**Toroidal safety isolating transformer, 100 VA**

**Who needs it**
- Builders of power supplies, amplifiers and low-voltage lighting. They need two isolated 12 V outputs from the mains, in a low unit with little stray field.
- We expect to sell 20,000 a year.

**Electrical**
- Supply 230 V, 50 to 60 Hz, up to 10% high.
- Two outputs, each 12 V ±5% at 4.16 A from 230 V, usable in series or in parallel.
- No more than 15 V unloaded.
- No more than 15 W lost at full load.

**Safety (EN 61558)**
- Mains to outputs: 4 kV withstand, with at least 6 mm clearance and creepage.
- Continuous full load in 40 °C still air, class B (130 °C), also with the mains 10% high.
- A slow overload must end safely, with no winding above 175 °C.
- The equipment supplies a time-lag mains fuse and a 4 A time-lag fuse for each output.
- Built in, IP00.

**Size and mounting**
- At most 105 mm across and 52 mm high, leads aside. At most 1.4 kg.
- Clamped flat between rubber pads by a 70 mm dished disc and one M6 bolt. The dish needs a clear centre of at least 28 mm.

**Connections**
- Flying leads, told apart by colour, with at least 180 mm free.
- Ends to suit solder or spring terminals to IEC 60999, for 0.5 to 1.5 mm² copper. Bare length is 5 to 6 mm on the mains side and 11 to 13 mm on the outputs.
- Installers lift units by the leads, so each lead must stand a 25 N pull.

**Who makes it**
- A transformer firm with winding, taping, soldering, impregnating and test benches. Outside suppliers do sheet metal, mouldings, castings, turned parts, slit steel, printing, die-cutting and electronic assemblies.

**Design reasoning**

**What fills the ring**

The centre hole decides most of this design. Every turn and every layer of insulation passes through it, and 28 mm must stay open for the clamp's dish. At the rim the same material spreads over 1.8 times the circumference or more. So I size from the hole outward.

Full load is 100 VA out. With about 13 W lost, the input is 113 / 230 = 0.49 A. Each output carries 4.16 A.

First the steel. Non-oriented strip, run at a modest 1.3 T with the same turns, needs about 620 mm² of steel. Even if I use all the height allowed and shrink the hole to its minimum, that core weighs about 0.95 kg and the unit comes out heavier than 1.4 kg. A wound ring lets the flux follow the rolling direction all the way, so I take grain-oriented strip, 0.3 mm thick, at 1.64 T. A core 82 mm outside, 50 mm inside and 32 mm high has 512 mm² of section, about 492 mm² of it steel. Each turn then sees 4.44 × 50 × 1.64 × 492e-6 = 0.179 V, and 230 V needs 1,285 turns. The core weighs about 0.78 kg. The strip is wound on a mandrel, spot-welded at both ends and annealed, because winding strains the steel.

The core's edges are square and would cut enamel. Wrapping it in tape takes less room, but wire tension would press the film onto those same edges. I use two moulded caps in flame-retardant glass-filled nylon, with 0.9 mm walls and 0.9 mm outer radii. One tool makes both. With play and draft they cost 1.55 mm on each wall, which I accept.

**Copper**

The primary is 0.425 mm enamelled wire, 0.142 mm², at 3.45 A/mm². It builds 2.9 mm in the hole and 1.6 mm at the rim. A mean turn is about 111 mm, so there are 143 m of wire and about 17 ohm cold.

For the outputs, 75 turns give 13.4 V unloaded. I could wind one output over the other, but the outer one would have longer turns and more resistance, and in parallel they would share unevenly. Winding both wires in hand in one pass makes them alike. At 1.25 mm, or 1.35 mm over enamel, the 150 wires need 202 mm. Two layers in the hole offer 233 mm, and one layer suffices at the rim.

Hot, the primary is about 22 ohm and each secondary about 0.175 ohm. Copper loss is 0.49² × 22 + 2 × 4.16² × 0.175 = 11.3 W. With about 1 W in the iron and something for the leads, I carry 13 W. The drops are 0.73 V in the secondary and 0.6 V reflected from the primary, which leaves about 12 V at full load.

**Getting six leads out**

The output wire is stout enough to be its own lead. I leave the four ends long and slide coloured sleeving over them. That saves four joints at 4 A, and a pull goes straight into the turns.

The primary wire can't do the same. At about 220 MPa it breaks near 31 N, which is too close to 25 N for a wire that also gets bent. The mains leads are therefore 0.75 mm² stranded, soldered on. The joints must lie somewhere, and the hole has no room. They go on the rim, which also keeps the leads clear of the 70 mm disc.

If the mains leads ran straight in from the edge, only tape would resist a pull. Instead a heat-shrink sleeve grips both leads, turns a corner and runs 22 mm round the rim beneath about 12 secondary wires. Winding tension holds it there. The secondary turns part by 8 mm where the sleeve rises, and close up again below it and toward the hole.

**The barrier and its one opening**

Between mains and outputs I wind polyester strip, 11 × 0.05 mm, in three half-lapped passes. That makes six layers, 0.3 mm, at the rim and about 0.65 mm in the hole. The weak place is where the mains sleeve comes out. The first laps go under the sleeve and the last laps over it, and they overlap by 10 mm. Any path from joint to secondary has to travel that length.

**Slow overload**

A short circuit drives 50 A or more through an output, and its 4 A fuse clears. A modest overload may not blow any fuse and simply heats the winding. A self-resetting cut-out would cycle on that fault indefinitely. I choose a one-shot thermal fuse that opens at 135 °C, in series with the primary. Its flat 3.4 mm case beds directly on the primary and is wound over, so it follows the copper.

A die-cut polyester pad, 0.3 mm thick, separates the joints from the primary's first and last turns and is notched for the fuse. Each soldered lap is 6 mm long under 14 mm of varnished glass sleeving. The wires lie in slack loops, so a sleeve can wait clear of the iron and a heat clamp can protect the fuse. All this raises the back of the rim by 3.5 mm.

**Putting it together**

1. Push the caps onto the core and wind the primary, finishing beside its start.
2. Stick on the pad. Shrink the sleeve onto the mains leads away from the fuse.
3. Solder fuse and leads with the wires standing off, slide the glass sleeves over, lay everything down and tape it.
4. Wind the barrier, starting under the lifted sleeve and ending over it.
5. Wind both secondaries, then sleeve and tape their ends.
6. Wind the outer wrap, two half-lapped passes of the same film, and stick on the label.
7. Test ratio, polarity, idle current and 4 kV on every unit.

Wire and film tension hold the layers, so there is no screw or potting.

**Check against the brief**

- Supply: 10% high at 50 Hz brings 1.64 × 1.1 = 1.80 T, below saturation near 2.0 T, met; 60 Hz needs less flux.
- Output: about 12 V at 4.16 A each (11.4 to 12.6 V allowed), met by calculation. Equal turns and resistance allow series or parallel use.
- Unloaded: 13.4 V, or 14.8 V with the mains 10% high (limit 15 V), met.
- Loss: about 13 W (limit 15 W), met by calculation.
- 4 kV: six layers, to be tested on every unit. Creepage and clearance: 10 mm (least 6), met.
- Heat: 13 W over about 230 cm² at 11 W/m²K is a rise of 51 K. With the mains 10% high, loss grows by 1.21, and a little more as the copper heats, so the winding reaches some 103 °C. That is inside class B's 130 °C, but the area counts the ends, which the rubber pads partly cover. So class B isn't shown until the heat through the pads is worked out, then tested.
- Slow overload: the fuse opens at 135 °C against 175 °C allowed, to be tested.
- Across: 95.7 mm over the raised back and the label (limit 105), met. Height: 47.2 mm over the film's pleats (limit 52), met.
- Centre: 32.2 mm clear (least 28), met. The top is highest on a circle about 49 mm across, so the 70 mm disc bears on it.
- Mass: about 1.25 kg (limit 1.4), met.
- Stray field: little, since the core has no air gap and the windings go nearly all round it.
- 20,000 a year: not shown; the winding time has to be worked out.
- Colours: blue and brown for the mains, black and red for one output, orange and grey for the other, met.
- Free leads: a little over 200 mm from the body (least 180), met; the mains leads' first 60 mm lies in their sleeve. Bare ends: 5.5 and 12 mm (5 to 6 and 11 to 13), met. Conductors: 0.75 and 1.23 mm² (0.5 to 1.5), met.
- Pull: I estimate 35 N for a mains lead against 25 N, but have yet to calculate the sleeve's grip. An output lead's copper breaks near 1.23 × 220 = 270 N, but its turns must not shift. Both to be tested.

The thinnest margin is the thermal fuse. It is rated to hold at 105 °C, only about 2 K above my estimate with high mains. If the prototype runs hotter, good units could fail for good, so the fuse must then give way to one that holds hotter and still opens below 175 °C. A blown fuse also scraps the unit, since it lies beneath the windings. The core may saturate at switch-on, so the mains fuse must be the time-lag type. The installer must not connect both ends of the bolt, which would make a shorted turn.

design.py (build123d, millimetres) builds the pieces and their assembly, and ends with product, the parts list, where each made piece names the folder of its shop programs. Its other words: bodies: what moves as one, the first standing still; joins: how the copies of a body hold; flexible: thin and springy; order: each copy with the way it comes from, and how far; part_of: the larger machine; in_place: wound, tied or threaded where it sits; yearly: how many are made in a year; spec: the ratings, loads, sizes and flows of such a product; turn: leaves its place by turning; tools: tool points with their payload; harnesses: wires and cables with their ends, holds and runs, cut to length.

FILE: design.py
"""Toroidal safety isolating transformer, 100 VA, 230 V to 2 x 12 V, with six flying leads."""
from functools import cache
from math import degrees, pi, radians, sin

from build123d import *

# 1.64 T in the core; each output gives 13.4 V idle and 12 V at full load
MAINS_V, MAINS_A, OUTPUT_A, HZ, VA = 230, 0.49, 4.16, 50, 100
PRIMARY_TURNS, PRIMARY_WIRE = 1285, 0.425  # grade 2 enamel
SECONDARY_TURNS, SECONDARY_WIRE = 75, 1.25  # grade 2 enamel

CORE_OD, CORE_ID, CORE_H, CORE_STRIP = 82, 50, 32, 0.3
CAP_WALL, CAP_PLAY, CAP_DRAFT = 0.9, 0.45, 0.75
CAP_SKIRT = CORE_H / 2 - 0.2  # the two caps all but meet, and back the primary over its whole height
CAPPED = 1.55  # what the caps add to each wall of the core, with play and draft
EYE, RIM = CORE_ID / 2 - CAPPED, CORE_OD / 2 + CAPPED

# Build over the capped core after each layer, (in the hole, at the rim): turns and laps crowd in the hole
BARE, PRIMARY = (0, 0), (2.9, 1.6)  # five layers in the hole and three at the rim, packed to 61%
BARRIER = (3.55, 1.9)  # six layers of film at the rim, for 4 kV
SECONDARY = (6.75, 3.3)  # both windings: one layer at the rim, two in the hole, where they fill 202 of 233 mm
WRAP = (7.35, 3.5)  # leaves a hole of 32, for an ISO M6 clamping bolt and its dished disc
ARCH, CORNER = 1.25, 1.5  # wire and film arch over the outer corners: height and radius, for each mm of build
BARRIER_T, SECONDARY_T, WRAP_T = BARRIER[1] - PRIMARY[1], SECONDARY[1] - BARRIER[1], WRAP[1] - SECONDARY[1]
MID = 23.6  # height of the ring's middle plane
FILM_W, FILM_T = 11, 0.05  # the polyester strip of barrier and wrap
LAPS, LAP_H, LAP_ARC = 54, 0.2, 2.3  # the strip is half lapped, and its edges stand up as pleats
FILM_END_AT, FILM_END_ARC, FILM_END_H = 98, 16, 0.4  # the strip's end, which lifts at the outer edge
LABEL_H, LABEL_T = 27, 0.1
LABEL_ARC = 220  # its ends lie at the back

# Places on the back of the rim: s counter-clockwise from the mains exit, z from the middle plane
MAINS_AT = 86.5  # the exit's angle from +x
OUTPUT_S = {"black": -8.5, "red": -12.5, "orange": -17.5, "grey": -21.5}
OUTPUT_ROOT, OUTPUT_Z = -15, -8  # where an output leaves its winding, and where it enters its sleeving
OUTPUT_TAPE_Z, OUTPUT_TAPE_T = 4, 0.5  # the tape over that sleeving
PARTING_W, PARTING_R, PARTING_Z = 8, 22, -13  # the secondaries' turns part this wide round the sleeve, and close up here
MOUTH_S, LAP_S = 3.5, 13.5  # the barrier's last laps end and its first laps begin here: 10 mm of creepage
FUSE_L, FUSE_W, FUSE_T, FUSE_S, FUSE_Z = 7.5, 8.3, 3.4, 18.5, -4
FUSE_LEAD, FUSE_PITCH, FUSE_BED = 1.2, 5.2, 0.15
JOINT_BORE, JOINT_L, JOINT_S, JOINT_PITCH = 2.5, 14, 39, 3.6  # each sleeve reaches 4 mm past its 6 mm lap
LOOP_S, TAIL_Z, TAIL_BEND = 49, 10.5, 1.2  # the tails turn back in slack loops
GAP_S, GAP_W = 33, 5  # between the primary's first and last turn
GAP_WEB = (0.3, 0.3)  # no turns, only a skin across the foot of that gap, which keeps the drawn shell a ring
PAD_END, PAD_H, PAD_T = 51, 24, 0.3
NOTCH_L, NOTCH_H = 10, 13  # where the pad leaves the primary free for the fuse
ANCHOR_W, ANCHOR_T = 9, 0.06
SWELL_Z, SWELL_R = 11, 6  # the flat crest and the flanks of what is wound over leads and joints
SLEEVE_T, SLEEVE_WALL, SLEEVE_BEND, SLEEVE_SHRUNK = 3.1, 0.4, 7.5, 5.5
SLEEVE_FOOT, SLEEVE_Z, GRIP_S, TAPE_S = 26, 5, 15, 29
SLEEVE_PATH = [(SLEEVE_FOOT, SLEEVE_Z), (0, SLEEVE_Z), (0, 22.5), (-13, 34), (-52.5, 35.5)]
SLEEVE_WIDTHS = [SLEEVE_SHRUNK] * 15 + [6, 7, 7.5, 8, 7.5, 6.5, 5.5, 5.5, 5.5, 6.5, 7.5, 7] + [7.5] * 8 + [8, 8.5]  # at even steps: foot, belly, kink, crease, mouth
MAINS_MM2, MAINS_D, OUTPUT_D = 0.75, 2.35, 2  # the outputs' sleeving is varnished glass, bore 1.5, class F
TIP_D, MAINS_TIP, OUTPUT_TIP = 1.2, 5.5, 12  # tinned, for soldering or for spring terminals to IEC 60999
PAD_R, SECONDARY_R, LABEL_R = RIM + PRIMARY[1], RIM + SECONDARY[1], RIM + WRAP[1]
MAINS_R, OUTPUT_R = PAD_R + PAD_T + SLEEVE_T / 2, SECONDARY_R + OUTPUT_D / 2
FUSE_R, CREST_R = PAD_R - FUSE_BED + FUSE_T / 2, MAINS_R + SLEEVE_T / 2
BLUE_Z, BROWN_Z, START_Z = SLEEVE_Z + JOINT_PITCH / 2, SLEEVE_Z - JOINT_PITCH / 2, FUSE_Z - FUSE_PITCH / 2
CENTRE = Pos(0, 0, MID)

# How each lead lies, from its exit to where the insulation ends
LYING = 1.2
LAID = {
    "blue": [(65, 39.5, 55.5), (75.5, 31.5, 50), (93.5, 8.5, 35), (100.5, -23, 14), (97, -57, 3), (91, -75.5, LYING)],
    "brown": [(63, 40, 53), (72, 33, 48), (88, 9, 34.5), (93, -23, 14), (85.5, -57, 3), (75.5, -83.5, LYING)],
    "black": [(13.3, 46, 48), (19, 45.7, 51.3), (34, 43.5, 51.5), (61, 33, 47.5), (80.5, 10, 34.5), (85, -23, 14), (73.5, -57.5, 3), (55, -96.5, LYING)],
    "red": [(17.2, 44.4, 46.5), (23, 43.3, 49.5), (34, 40.5, 49.8), (61, 29, 45.5), (76, 5.5, 31.5), (75, -23, 14), (62, -57.5, 3), (38, -101.5, LYING)],
    "orange": [(21.5, 41.8, 45), (28, 40, 48), (35, 37.5, 48), (61, 23, 43), (73, -4, 25), (65, -34, 9.5), (43, -72, 1.8), (15, -109.5, LYING)],
    "grey": [(24.8, 39.7, 44.4), (30, 37, 46.8), (38, 33.5, 46), (58, 19.5, 40), (67, -4.5, 25), (54.5, -34, 9.5), (28.5, -72, 1.8), (-7.5, -111, LYING)],
}
HEADING = {"blue": 248, "brown": 245, "black": 237, "red": 233, "orange": 231, "grey": 220}  # of each tip, from +x


def arc(length):
    return degrees(length / MAINS_R)


def on_rim(s, z=0, radius=MAINS_R):
    """A frame that touches the ring at s and z: x runs counter-clockwise, y up, z outward."""
    return Rot(0, 0, MAINS_AT + arc(s)) * Plane.YZ.offset(radius).location * Pos(0, z)


def section(hole, rim, rise=0):
    """The ring's radial section at a build: crowned toward the hole, all corners round."""
    r0, h0 = EYE - hole, CORE_H / 2 + CAP_WALL + hole + rise
    r1, h1 = RIM + rim, CORE_H / 2 + CAP_WALL + ARCH * rim + rise
    with BuildSketch(Plane.XZ) as outline:
        Polygon((r0, -h0), (r1, -h1), (r1, h1), (r0, h0), align=None)
        fillet(outline.vertices().group_by(Axis.X)[0], CAP_WALL + hole)
        fillet(outline.vertices().group_by(Axis.X)[-1], CAP_WALL + CORNER * rim)
    return outline.sketch


@cache
def ring(build):
    """All that lies within a layer's outer face."""
    with BuildPart() as solid:
        revolve(section(*build), Axis.Z)
    return solid.part


def swell(first, last, crest, film):
    # The room that a layer spans where it passes over leads and joints, grown by film
    # Taut turns run straight from the crest to the ring's shoulders; here the flanks are round
    with BuildPart() as solid:
        with BuildSketch():
            with BuildLine(mode=Mode.PRIVATE) as spine:
                CenterArc((0, 0), crest - SWELL_R - 1, MAINS_AT + arc(first), arc(last - first))
            SlotArc(spine.wire(), 2 * (SWELL_R + 1 + film))
        extrude(amount=SWELL_Z + SWELL_R + film, both=True)
        fillet(solid.edges().filter_by(Plane.XY), SWELL_R + film)
    return solid.part


def mains_swell(film, start=None):
    """Lies tight on the mains sleeve, the fuse and the joints; cut off square at start."""
    with BuildPart() as solid:
        add(swell(0, JOINT_S + JOINT_L / 2, CREST_R + ANCHOR_T, film))
        if start:
            split(bisect_by=Plane(on_rim(start) * Plane.YZ.location))
    return solid.part


def output_swell(film):
    return swell(OUTPUT_S["grey"], 0, SECONDARY_R + OUTPUT_D + OUTPUT_TAPE_T, film)


def parting():
    """The sleeve pushes the turns on each side of it apart; they close up down the rim and toward the hole, so each stays whole."""
    with BuildPart() as wedge:
        with BuildSketch(Plane.XY.rotated((0, 0, MAINS_AT))):
            reach = 2 * MAINS_R - PARTING_R
            Polygon((PARTING_R, 0), (reach, -PARTING_W), (reach, PARTING_W), align=None)
        extrude(amount=MID, both=True)
        with BuildSketch(on_rim(0)):
            Polygon((0, PARTING_Z), (PARTING_W, MID), (-PARTING_W, MID), align=None)
        extrude(amount=MAINS_R, both=True, mode=Mode.INTERSECT)
    return wedge.part


def rim_wire(d, *corners):
    """A wire bent along the rim, through corners (s, z, radius)."""
    with BuildLine() as flat:
        FilletPolyline(corners, radius=TAIL_BEND)
    steps = round(1.5 * flat.wire().length)
    marks = [k / steps for k in range(steps + 1)]
    path = Edge.make_spline([on_rim(*(flat.wire() @ t)).position for t in marks])
    with BuildPart() as wire:
        for t in marks:
            with BuildSketch(Plane(path @ t, z_dir=path % t)):
                Circle(d / 2)
        loft()
    return wire.part


def loop_to_joint(z_out, z_joint):
    """Corners of a slack loop that passes the joints, and turns back into one of them."""
    return (LOOP_S, z_out, MAINS_R), (LOOP_S, z_joint, MAINS_R), (JOINT_S, z_joint, MAINS_R)


@cache
def sleeve_frames():
    """Frames at even steps on the mains sleeve's axis, with x along it: round the rim to the exit, then on the tangent."""
    with BuildLine() as line:
        FilletPolyline(SLEEVE_PATH, radius=SLEEVE_BEND)
    steps = len(SLEEVE_WIDTHS) - 1
    marks = [(line.wire() @ (k / steps), line.wire() % (k / steps)) for k in range(steps + 1)]
    return [on_rim(max(at.X, 0)) * Plane((min(at.X, 0), at.Y, 0), x_dir=way, z_dir=(0, 0, 1)).location for at, way in marks]


def pleat():
    # The edge of one turn of film: it stands up over the end faces, and lies flat in the hole and under the label
    hole, rim = WRAP
    foot, crest = section(hole - 0.1, rim - 0.05), section(hole - 0.05, rim + LAP_H / 2, LAP_H)
    with BuildPart() as ridge:
        loft([foot.rotate(Axis.Z, -LAP_ARC / 2), crest, foot.rotate(Axis.Z, LAP_ARC / 2)], ruled=True)
        with Locations((LABEL_R, 0, 0)):
            Box(WRAP_T * 2, LABEL_H, LABEL_H + 0.4, mode=Mode.SUBTRACT)
    return ridge.part


def film_end():
    # Level with the pleats where the clamping disc bears; drawn solid where it lifts
    hole, rim = WRAP
    with BuildPart() as flap:
        revolve(section(hole - 0.1, rim + FILM_END_H, LAP_H / 2).rotate(Axis.Z, FILM_END_AT), Axis.Z, FILM_END_ARC)
        split(bisect_by=Plane.XY, keep=Keep.TOP)
    return flap.part


def band(radius, thickness, height, angle):
    """A die-cut strip laid round the rim, from +x onward."""
    with BuildPart() as strip:
        with BuildSketch(Plane.XZ):
            with Locations((radius + thickness / 2, 0)):
                Rectangle(thickness, height)
        revolve(axis=Axis.Z, revolution_arc=angle)
    return strip.part


def tip(length):
    with BuildPart() as bare:
        with BuildSketch(Plane.YZ):
            Circle(TIP_D / 2)
        extrude(amount=length)
    return bare.part


def make_core():
    with BuildPart() as core:
        with BuildSketch():
            Circle(CORE_OD / 2)
            Circle(CORE_ID / 2, mode=Mode.SUBTRACT)
        extrude(amount=CORE_H / 2, both=True)
    return core.part


def make_core_cap():
    """A channel ring that keeps the wire off the core; z = 0 lies on the core's end face."""
    r0, r1 = CORE_ID / 2 - CAP_PLAY, CORE_OD / 2 + CAP_PLAY
    flare = CAP_SKIRT * sin(radians(CAP_DRAFT))
    with BuildPart() as cap:
        with BuildSketch(Plane.XZ) as channel:
            Polygon((r0 - CAP_WALL, CAP_WALL), (r0 - CAP_WALL - flare, -CAP_SKIRT), (r0 - flare, -CAP_SKIRT), (r0, 0),
                    (r1, 0), (r1 + flare, -CAP_SKIRT), (r1 + CAP_WALL + flare, -CAP_SKIRT), (r1 + CAP_WALL, CAP_WALL), align=None)
            fillet(channel.vertices().group_by(Axis.Y)[-1], CAP_WALL)
            fillet(channel.vertices().group_by(Axis.Y)[1], CAP_PLAY)
        revolve(axis=Axis.Z)
    return cap.part


def make_primary():
    """Wound to and fro, with a gap all round between first and last turn; the start goes to the fuse, the finish to the blue lead."""
    # A winding is drawn as the shell that its enamelled turns fill
    with BuildPart() as primary:
        add(ring(GAP_WEB))
        split(bisect_by=Plane.XY.offset(-PAD_H / 2), keep=Keep.BOTTOM)
        revolve(section(*PRIMARY).rotate(Axis.Z, MAINS_AT + arc(GAP_S + GAP_W / 2)), Axis.Z, 360 - arc(GAP_W))
        add([ring(BARE), fuse_case()], mode=Mode.SUBTRACT)
        for side, joint_z in ((-1, START_Z), (1, BLUE_Z)):
            s, z = GAP_S + side * (GAP_W / 2 + 1), side * (PAD_H / 2 + 1)
            add(rim_wire(PRIMARY_WIRE, (s, z, PAD_R - 1), (s, z, MAINS_R - 0.5), *loop_to_joint(side * TAIL_Z, joint_z)))
    return primary.part


def make_exit_pad():
    """Covers the primary's first and last turns, under the sleeve's foot, the joints and the loops."""
    with BuildPart() as pad:
        add(band(PAD_R, PAD_T, PAD_H, arc(PAD_END - LAP_S)))
        with Locations((0, 0, (NOTCH_H - PAD_H) / 2)):
            add(band(PAD_R, PAD_T, NOTCH_H, arc(NOTCH_L)), mode=Mode.SUBTRACT)
    return pad.part


def fuse_case():
    with BuildPart() as case:
        with Locations(on_rim(FUSE_S, FUSE_Z, FUSE_R)):
            Box(FUSE_L, FUSE_W, FUSE_T)
    return case.part


def make_thermal_fuse():
    """A flat case, bedded on the primary and wound over; its insulated leads leave 13 mm or more for a heat clamp before each lap."""
    # It holds 105 C and opens at 135 C; EN 61558 allows class B 175 C in an overload
    upper_z = FUSE_Z + FUSE_PITCH / 2
    with BuildPart() as fuse:
        add(fuse_case())
        for z, way in ((upper_z, loop_to_joint(upper_z, BROWN_Z)), (START_Z, [(JOINT_S, START_Z, MAINS_R)])):
            add(rim_wire(FUSE_LEAD, (FUSE_S, z, FUSE_R), (FUSE_S + FUSE_L, z, MAINS_R), *way))
    return fuse.part


def make_joint_sleeve():
    """Limp glass braid, which bears the iron's heat and takes the rim's curve."""
    with BuildPart() as sleeve:
        with BuildSketch(Plane.XZ):
            with Locations((MAINS_R, 0)):
                Circle(SLEEVE_T / 2)
                Circle(JOINT_BORE / 2, mode=Mode.SUBTRACT)
        revolve(axis=Axis.Z, revolution_arc=arc(JOINT_L))
    return sleeve.part


def make_mains_sleeve():
    """The mains leads' second insulation. Its foot is shrunk onto both, and turns a corner to run 22 mm under the secondaries: that takes a pull."""
    with BuildPart() as sleeve:
        for wall, mode in ((0, Mode.ADD), (SLEEVE_WALL, Mode.SUBTRACT)):
            for frame, width in zip(sleeve_frames(), SLEEVE_WIDTHS):
                with BuildSketch(frame * Plane.YZ.location):
                    SlotOverall(width - 2 * wall, SLEEVE_T - 2 * wall)
            loft(mode=mode)
    return sleeve.part


def make_anchor_tape():
    """One strip across the sleeve's foot and the fuse, pressed down on each side of both."""
    pad = PAD_R + PAD_T
    humps = [corner for z, w, below in ((SLEEVE_Z, SLEEVE_SHRUNK, pad), (FUSE_Z, FUSE_W, PAD_R))
             for corner in ((pad, z + w / 2), (CREST_R, z + w / 2), (CREST_R, z - w / 2), (below, z - w / 2))]
    with BuildPart() as tape:
        with BuildSketch(Plane.XZ):
            with BuildLine():
                Polyline((pad, PAD_H / 2), *humps, (PAD_R, -PAD_H / 2))
                offset(amount=ANCHOR_T, side=Side.LEFT)
            make_face()
        revolve(axis=Axis.Z, revolution_arc=arc(ANCHOR_W))
    return tape.part


def make_barrier():
    """Its first laps go under the mains sleeve and its last laps over it, so the sleeve comes out between two full thicknesses."""
    with BuildPart() as barrier:
        add(mains_swell(BARRIER_T, MOUTH_S))
        add(mains_swell(0), mode=Mode.SUBTRACT)
        add(ring(BARRIER))
        add([ring(PRIMARY), mains_swell(0, LAP_S)], mode=Mode.SUBTRACT)
    return barrier.part


def make_secondaries():
    """Both 12 V windings, wound side by side in one pass all round the ring, over the fuse, the joints and the sleeve's foot."""
    with BuildPart() as windings:
        add([ring(SECONDARY), mains_swell(BARRIER_T + SECONDARY_T, MOUTH_S)])
        add([ring(BARRIER), mains_swell(BARRIER_T, MOUTH_S), parting()], mode=Mode.SUBTRACT)
        for s in OUTPUT_S.values():
            add(rim_wire(SECONDARY_WIRE, (s, OUTPUT_ROOT, SECONDARY_R - SECONDARY_T / 2), (s, OUTPUT_Z - 2, OUTPUT_R), (s, OUTPUT_Z, OUTPUT_R)))
    return windings.part


def make_outer_wrap():
    under = BARRIER_T + SECONDARY_T
    with BuildPart() as wrap:
        add([ring(WRAP), mains_swell(under + WRAP_T), output_swell(WRAP_T), film_end()])
        with PolarLocations(0, LAPS):
            add(pleat())
        add([ring(SECONDARY), mains_swell(under), output_swell(0)], mode=Mode.SUBTRACT)
        # The laps part round each lead; drawn as holes
        with BuildSketch():
            with Locations(*[on_rim(s, 0, OUTPUT_R).position for s in OUTPUT_S.values()]):
                Circle(OUTPUT_D / 2)
            with Locations(on_rim(0).position):
                SlotOverall(SLEEVE_SHRUNK + 0.6, SLEEVE_T + 0.2, rotation=MAINS_AT - 90)
        extrude(amount=MID, mode=Mode.SUBTRACT)
    return wrap.part


def make_label():
    # Stuck onto the wrap, with no last turn of clear film over it
    return band(LABEL_R, LABEL_T, LABEL_H, LABEL_ARC)


def make_mains_tip():
    return tip(MAINS_TIP)


def make_output_tip():
    return tip(OUTPUT_TIP)


def tip_place(colour):
    return Pos(LAID[colour][-1]) * Rot(0, 0, HEADING[colour])


def plain(vector):
    return [round(v, 2) for v in vector]


def leg(*frames):
    """The free length from a lead's end or hold to the next, and the points between."""
    points = [(CENTRE * frame).position if isinstance(frame, Location) else frame for frame in frames]
    return [round(sum((b - a).length for a, b in zip(points, points[1:])), 1), *map(plain, points[1:-1])]


def free_leg(colour, *frames):
    """From the last hold out through frames, and on in a smooth curve to the tip."""
    before, last = [(CENTRE * frame).position for frame in frames[-2:]]
    curve = Edge.make_spline([last, *map(Vector, LAID[colour])], [(last - before).normalized(), tip_place(colour).x_axis.direction], scale=False)
    return leg(*frames, *curve.positions(deflection=0.03)[1:])


def fixed(frame, key, way, **words):
    """An end or a hold, on a frame's origin."""
    return {**words, "at": plain((CENTRE * frame).position), key: plain(way)}


def bare_end(colour, copy):
    return {"on": copy, "drawn": copy, "by": "open", "at": list(LAID[colour][-1]), "out": plain(-tip_place(colour).x_axis.direction)}


def mains_lead(colour, net, z, soldered_to, bare_tip):
    """Stranded, in class F cross-linked polyolefin: taped to the pad, and gripped by the shrunk sleeve where that is wound over."""
    side = 1 if z > SLEEVE_Z else -1
    joint, tape, grip = on_rim(JOINT_S, z), on_rim(TAPE_S, (z + SLEEVE_Z + side * MAINS_D / 2) / 2), on_rim(GRIP_S, SLEEVE_Z + side * MAINS_D / 2)
    # Past the sleeve's kink both leads lie along its lower edge
    inside = [frame * Pos(0, (min(SLEEVE_WIDTHS[k:]) - SLEEVE_SHRUNK - side * MAINS_D) / 2) for k, frame in enumerate(sleeve_frames())]
    return {"name": f"{colour.title()} lead", "after": "Mains sleeve-1",
            "ends": {"joint": fixed(joint, "out", -joint.x_axis.direction, on=soldered_to, by="solder"), "tip": bare_end(colour, bare_tip)},
            "holds": {"tape": fixed(tape, "along", -tape.x_axis.direction, by="tape", on="Exit pad-1"),
                      "grip": fixed(grip, "along", -grip.x_axis.direction, by="Mains sleeve-1")},
            "runs": [{"via": ["joint", JOINT_S - TAPE_S - 1, "tape", *leg(tape, *inside[1:3], grip), "grip", *free_leg(colour, grip, *inside[6:]), "tip"], "dressed": True}],
            "wires": [[net, "joint.1", "tip.1", f"{MAINS_MM2} mm2 XLPE {colour}", MAINS_A]]}


def output_lead(colour, net, bare_tip):
    """The winding's own wire in coloured sleeving, so a pull goes into the turns; tape holds the sleeving's foot."""
    root, tape, top = [on_rim(OUTPUT_S[colour], z, OUTPUT_R) for z in (OUTPUT_Z, OUTPUT_TAPE_Z, SWELL_Z + SWELL_R)]
    return {"name": f"{colour.title()} lead", "after": "Output tip-4",
            "ends": {"root": fixed(root, "out", (0, 0, 1), on="Secondaries-1", by="lead"), "tip": bare_end(colour, bare_tip)},
            "holds": {"tape": fixed(tape, "along", (0, 0, 1), by="tape", on="Secondaries-1")},
            "runs": [{"via": ["root", *leg(root, tape), "tape", *free_leg(colour, tape, top), "tip"], "dressed": True}],
            "wires": [[net, "root.1", "tip.1", f"{pi / 4 * SECONDARY_WIRE ** 2:.2f} mm2 enamelled in {colour} sleeving", OUTPUT_A]]}


if __name__ == "__main__":
    cap, joint_sleeve, mains_tip, output_tip = make_core_cap(), make_joint_sleeve(), make_mains_tip(), make_output_tip()
    assembly = Compound(children=[
        CENTRE * make_core(),  # Core-1
        *[CENTRE * Rot(flip, 0, 0) * Pos(0, 0, CORE_H / 2) * cap for flip in (0, 180)],  # Core cap
        CENTRE * make_primary(),  # Primary-1
        CENTRE * Rot(0, 0, MAINS_AT + arc(LAP_S)) * make_exit_pad(),  # Exit pad-1
        CENTRE * make_thermal_fuse(),  # Thermal fuse-1
        *[CENTRE * Pos(0, 0, z) * Rot(0, 0, MAINS_AT + arc(JOINT_S - JOINT_L / 2)) * joint_sleeve for z in (START_Z, BROWN_Z, BLUE_Z)],  # Joint sleeve
        CENTRE * make_mains_sleeve(),  # Mains sleeve-1
        CENTRE * Rot(0, 0, MAINS_AT + arc(FUSE_S - ANCHOR_W / 2)) * make_anchor_tape(),  # Anchor tape-1
        CENTRE * make_barrier(),  # Barrier-1
        CENTRE * make_secondaries(),  # Secondaries-1
        CENTRE * make_outer_wrap(),  # Outer wrap-1
        CENTRE * Rot(0, 0, -90 - LABEL_ARC / 2) * make_label(),  # Label-1
        *[tip_place(colour) * mains_tip for colour in ("blue", "brown")],  # Mains tip
        *[tip_place(colour) * output_tip for colour in OUTPUT_S],  # Output tip
    ])

product = {
    "name": "Toroidal safety isolating transformer, 100 VA, 230 V to 2 x 12 V",
    "yearly": 20000,
    "part_of": "mains power supply",
    "pieces": {
        "Core": {"folder": "core", "material": "grain-oriented electrical steel", "finish": "steel"},
        "Core cap": {"folder": "core_cap", "material": "PA6-GF30 V0", "finish": "#e8e4d4 plastic"},
        "Primary": {"folder": "primary", "material": "copper winding", "finish": "copper"},
        "Exit pad": {"folder": "exit_pad", "material": "polyester film", "finish": "yellow plastic", "flexible": True},
        "Thermal fuse": {"bought": "thermal fuse 135 C 7 A 250 V, flat case 8.3 x 7.5 x 3.4, insulated radial leads", "material": "bakelite", "finish": "black plastic", "grams": 0.8},
        "Joint sleeve": {"bought": "varnished glass sleeving 2.5 x 0.3, 155 C, cut 14 long", "material": "fabric", "finish": "white plastic", "grams": 0.05, "flexible": True},
        "Mains sleeve": {"bought": "heat-shrink sleeving 4.8/2.4, black, 135 C", "material": "LDPE", "finish": "#2c2d31 plastic", "grams": 0.8, "flexible": True},
        "Anchor tape": {"bought": "polyester tape 9 x 0.06, self-adhesive, 130 C", "material": "polyester film", "finish": "yellow plastic", "grams": 0.03, "flexible": True},
        "Barrier": {"folder": "barrier", "material": "insulation winding", "finish": "#d8d8d0 plastic"},
        "Secondaries": {"folder": "secondaries", "material": "copper winding", "finish": "copper"},
        "Outer wrap": {"folder": "outer_wrap", "material": "insulation winding", "finish": "#a9adb6 plastic"},  # clear film that looks silver in many layers
        "Label": {"folder": "label", "material": "polyester film", "finish": "#f6f6f8 plastic", "flexible": True},
        "Mains tip": {"folder": "mains_tip", "material": "copper", "finish": "tin"},
        "Output tip": {"folder": "output_tip", "material": "copper", "finish": "tin"},
    },
    "bodies": {"frame": []},
    "joins": [
        ["Exit pad-1", "Primary-1", "glue"],
        ["Thermal fuse-1", "Primary-1", "solder"],  # this and the mains leads' joints are twisted laps, drawn end to end
        *[["Anchor tape-1", copy, "glue"] for copy in ("Exit pad-1", "Thermal fuse-1", "Primary-1")],
        *[[f"Joint sleeve-{n}", "Exit pad-1", "glue"] for n in (1, 2, 3)],  # adhesive tape over each
        ["Label-1", "Outer wrap-1", "glue"],
    ],
    "harnesses": [
        mains_lead("blue", "N", BLUE_Z, "Primary-1", "Mains tip-1"),
        mains_lead("brown", "L", BROWN_Z, "Thermal fuse-1", "Mains tip-2"),
        output_lead("black", "SEC1_0V", "Output tip-1"),
        output_lead("red", "SEC1_12V", "Output tip-2"),
        output_lead("orange", "SEC2_0V", "Output tip-3"),
        output_lead("grey", "SEC2_12V", "Output tip-4"),
    ],
    "order": [
        {"put": ["Core-1"]},
        {"put": ["Core cap-1"], "from": [0, 0, 1], "travel": 20},
        {"put": ["Core cap-2"], "from": [0, 0, -1], "travel": 20},
        {"put": ["Primary-1"], "in_place": "wound"},
        {"put": ["Exit pad-1"], "turn": {"at": [0, 0, 0], "axis": [0, 0, 1], "angle": -60}, "from": [1, 2, 0], "travel": 10},  # stuck on before the tails are bent over it
        {"put": ["Thermal fuse-1"], "from": plain(on_rim(JOINT_S).z_axis.direction), "travel": 15},
        {"put": ["Mains tip-1", "Mains tip-2"], "from": [0, 0, 1], "travel": 10},  # they come as the ends of their leads
        {"put": ["Mains sleeve-1"], "in_place": "threaded"},  # shrunk onto its leads beforehand, away from the fuse
        # each joint sleeve waits on the straightened loop, 26 mm long or more, and is slid over its lap once that is soldered
        {"put": ["Joint sleeve-1", "Joint sleeve-2", "Joint sleeve-3"], "in_place": "threaded"},
        {"put": ["Anchor tape-1"], "from": plain(on_rim(FUSE_S).z_axis.direction), "travel": 10},
        {"put": ["Barrier-1"], "in_place": "wound"},
        {"put": ["Secondaries-1"], "in_place": "wound"},
        {"put": [f"Output tip-{n}" for n in range(1, 5)], "from": [0, 0, 1], "travel": 10},  # they come as the ends of their leads
        {"put": ["Outer wrap-1"], "in_place": "wound"},
        {"put": ["Label-1"], "in_place": "wound"},  # rolled onto the rim from its backing
    ],
    "spec": {
        "volts": MAINS_V, "amps": MAINS_A, "hz": HZ, "watts": VA, "watts_lost": 13, "cooling": "AN", "ip": 0,
        "grams": 1250,  # steel 780, wire 400, the rest insulation and leads
        # bolt, disc, pads, terminals, the mains fuse and the 4 A time-lag fuse of each output are the installer's
        "mates": [["Outer wrap-1", "M6 centre bolt with disc 70 and rubber pads"],
                  ["Mains tip-1", "spring terminal IEC 60999"], ["Output tip-1", "spring terminal IEC 60999"]],
        "swap": {"pull": [0, 0, 1], "grip": "Outer wrap-1", "release": "centre bolt", "live": False, "tools": True},
    },
}
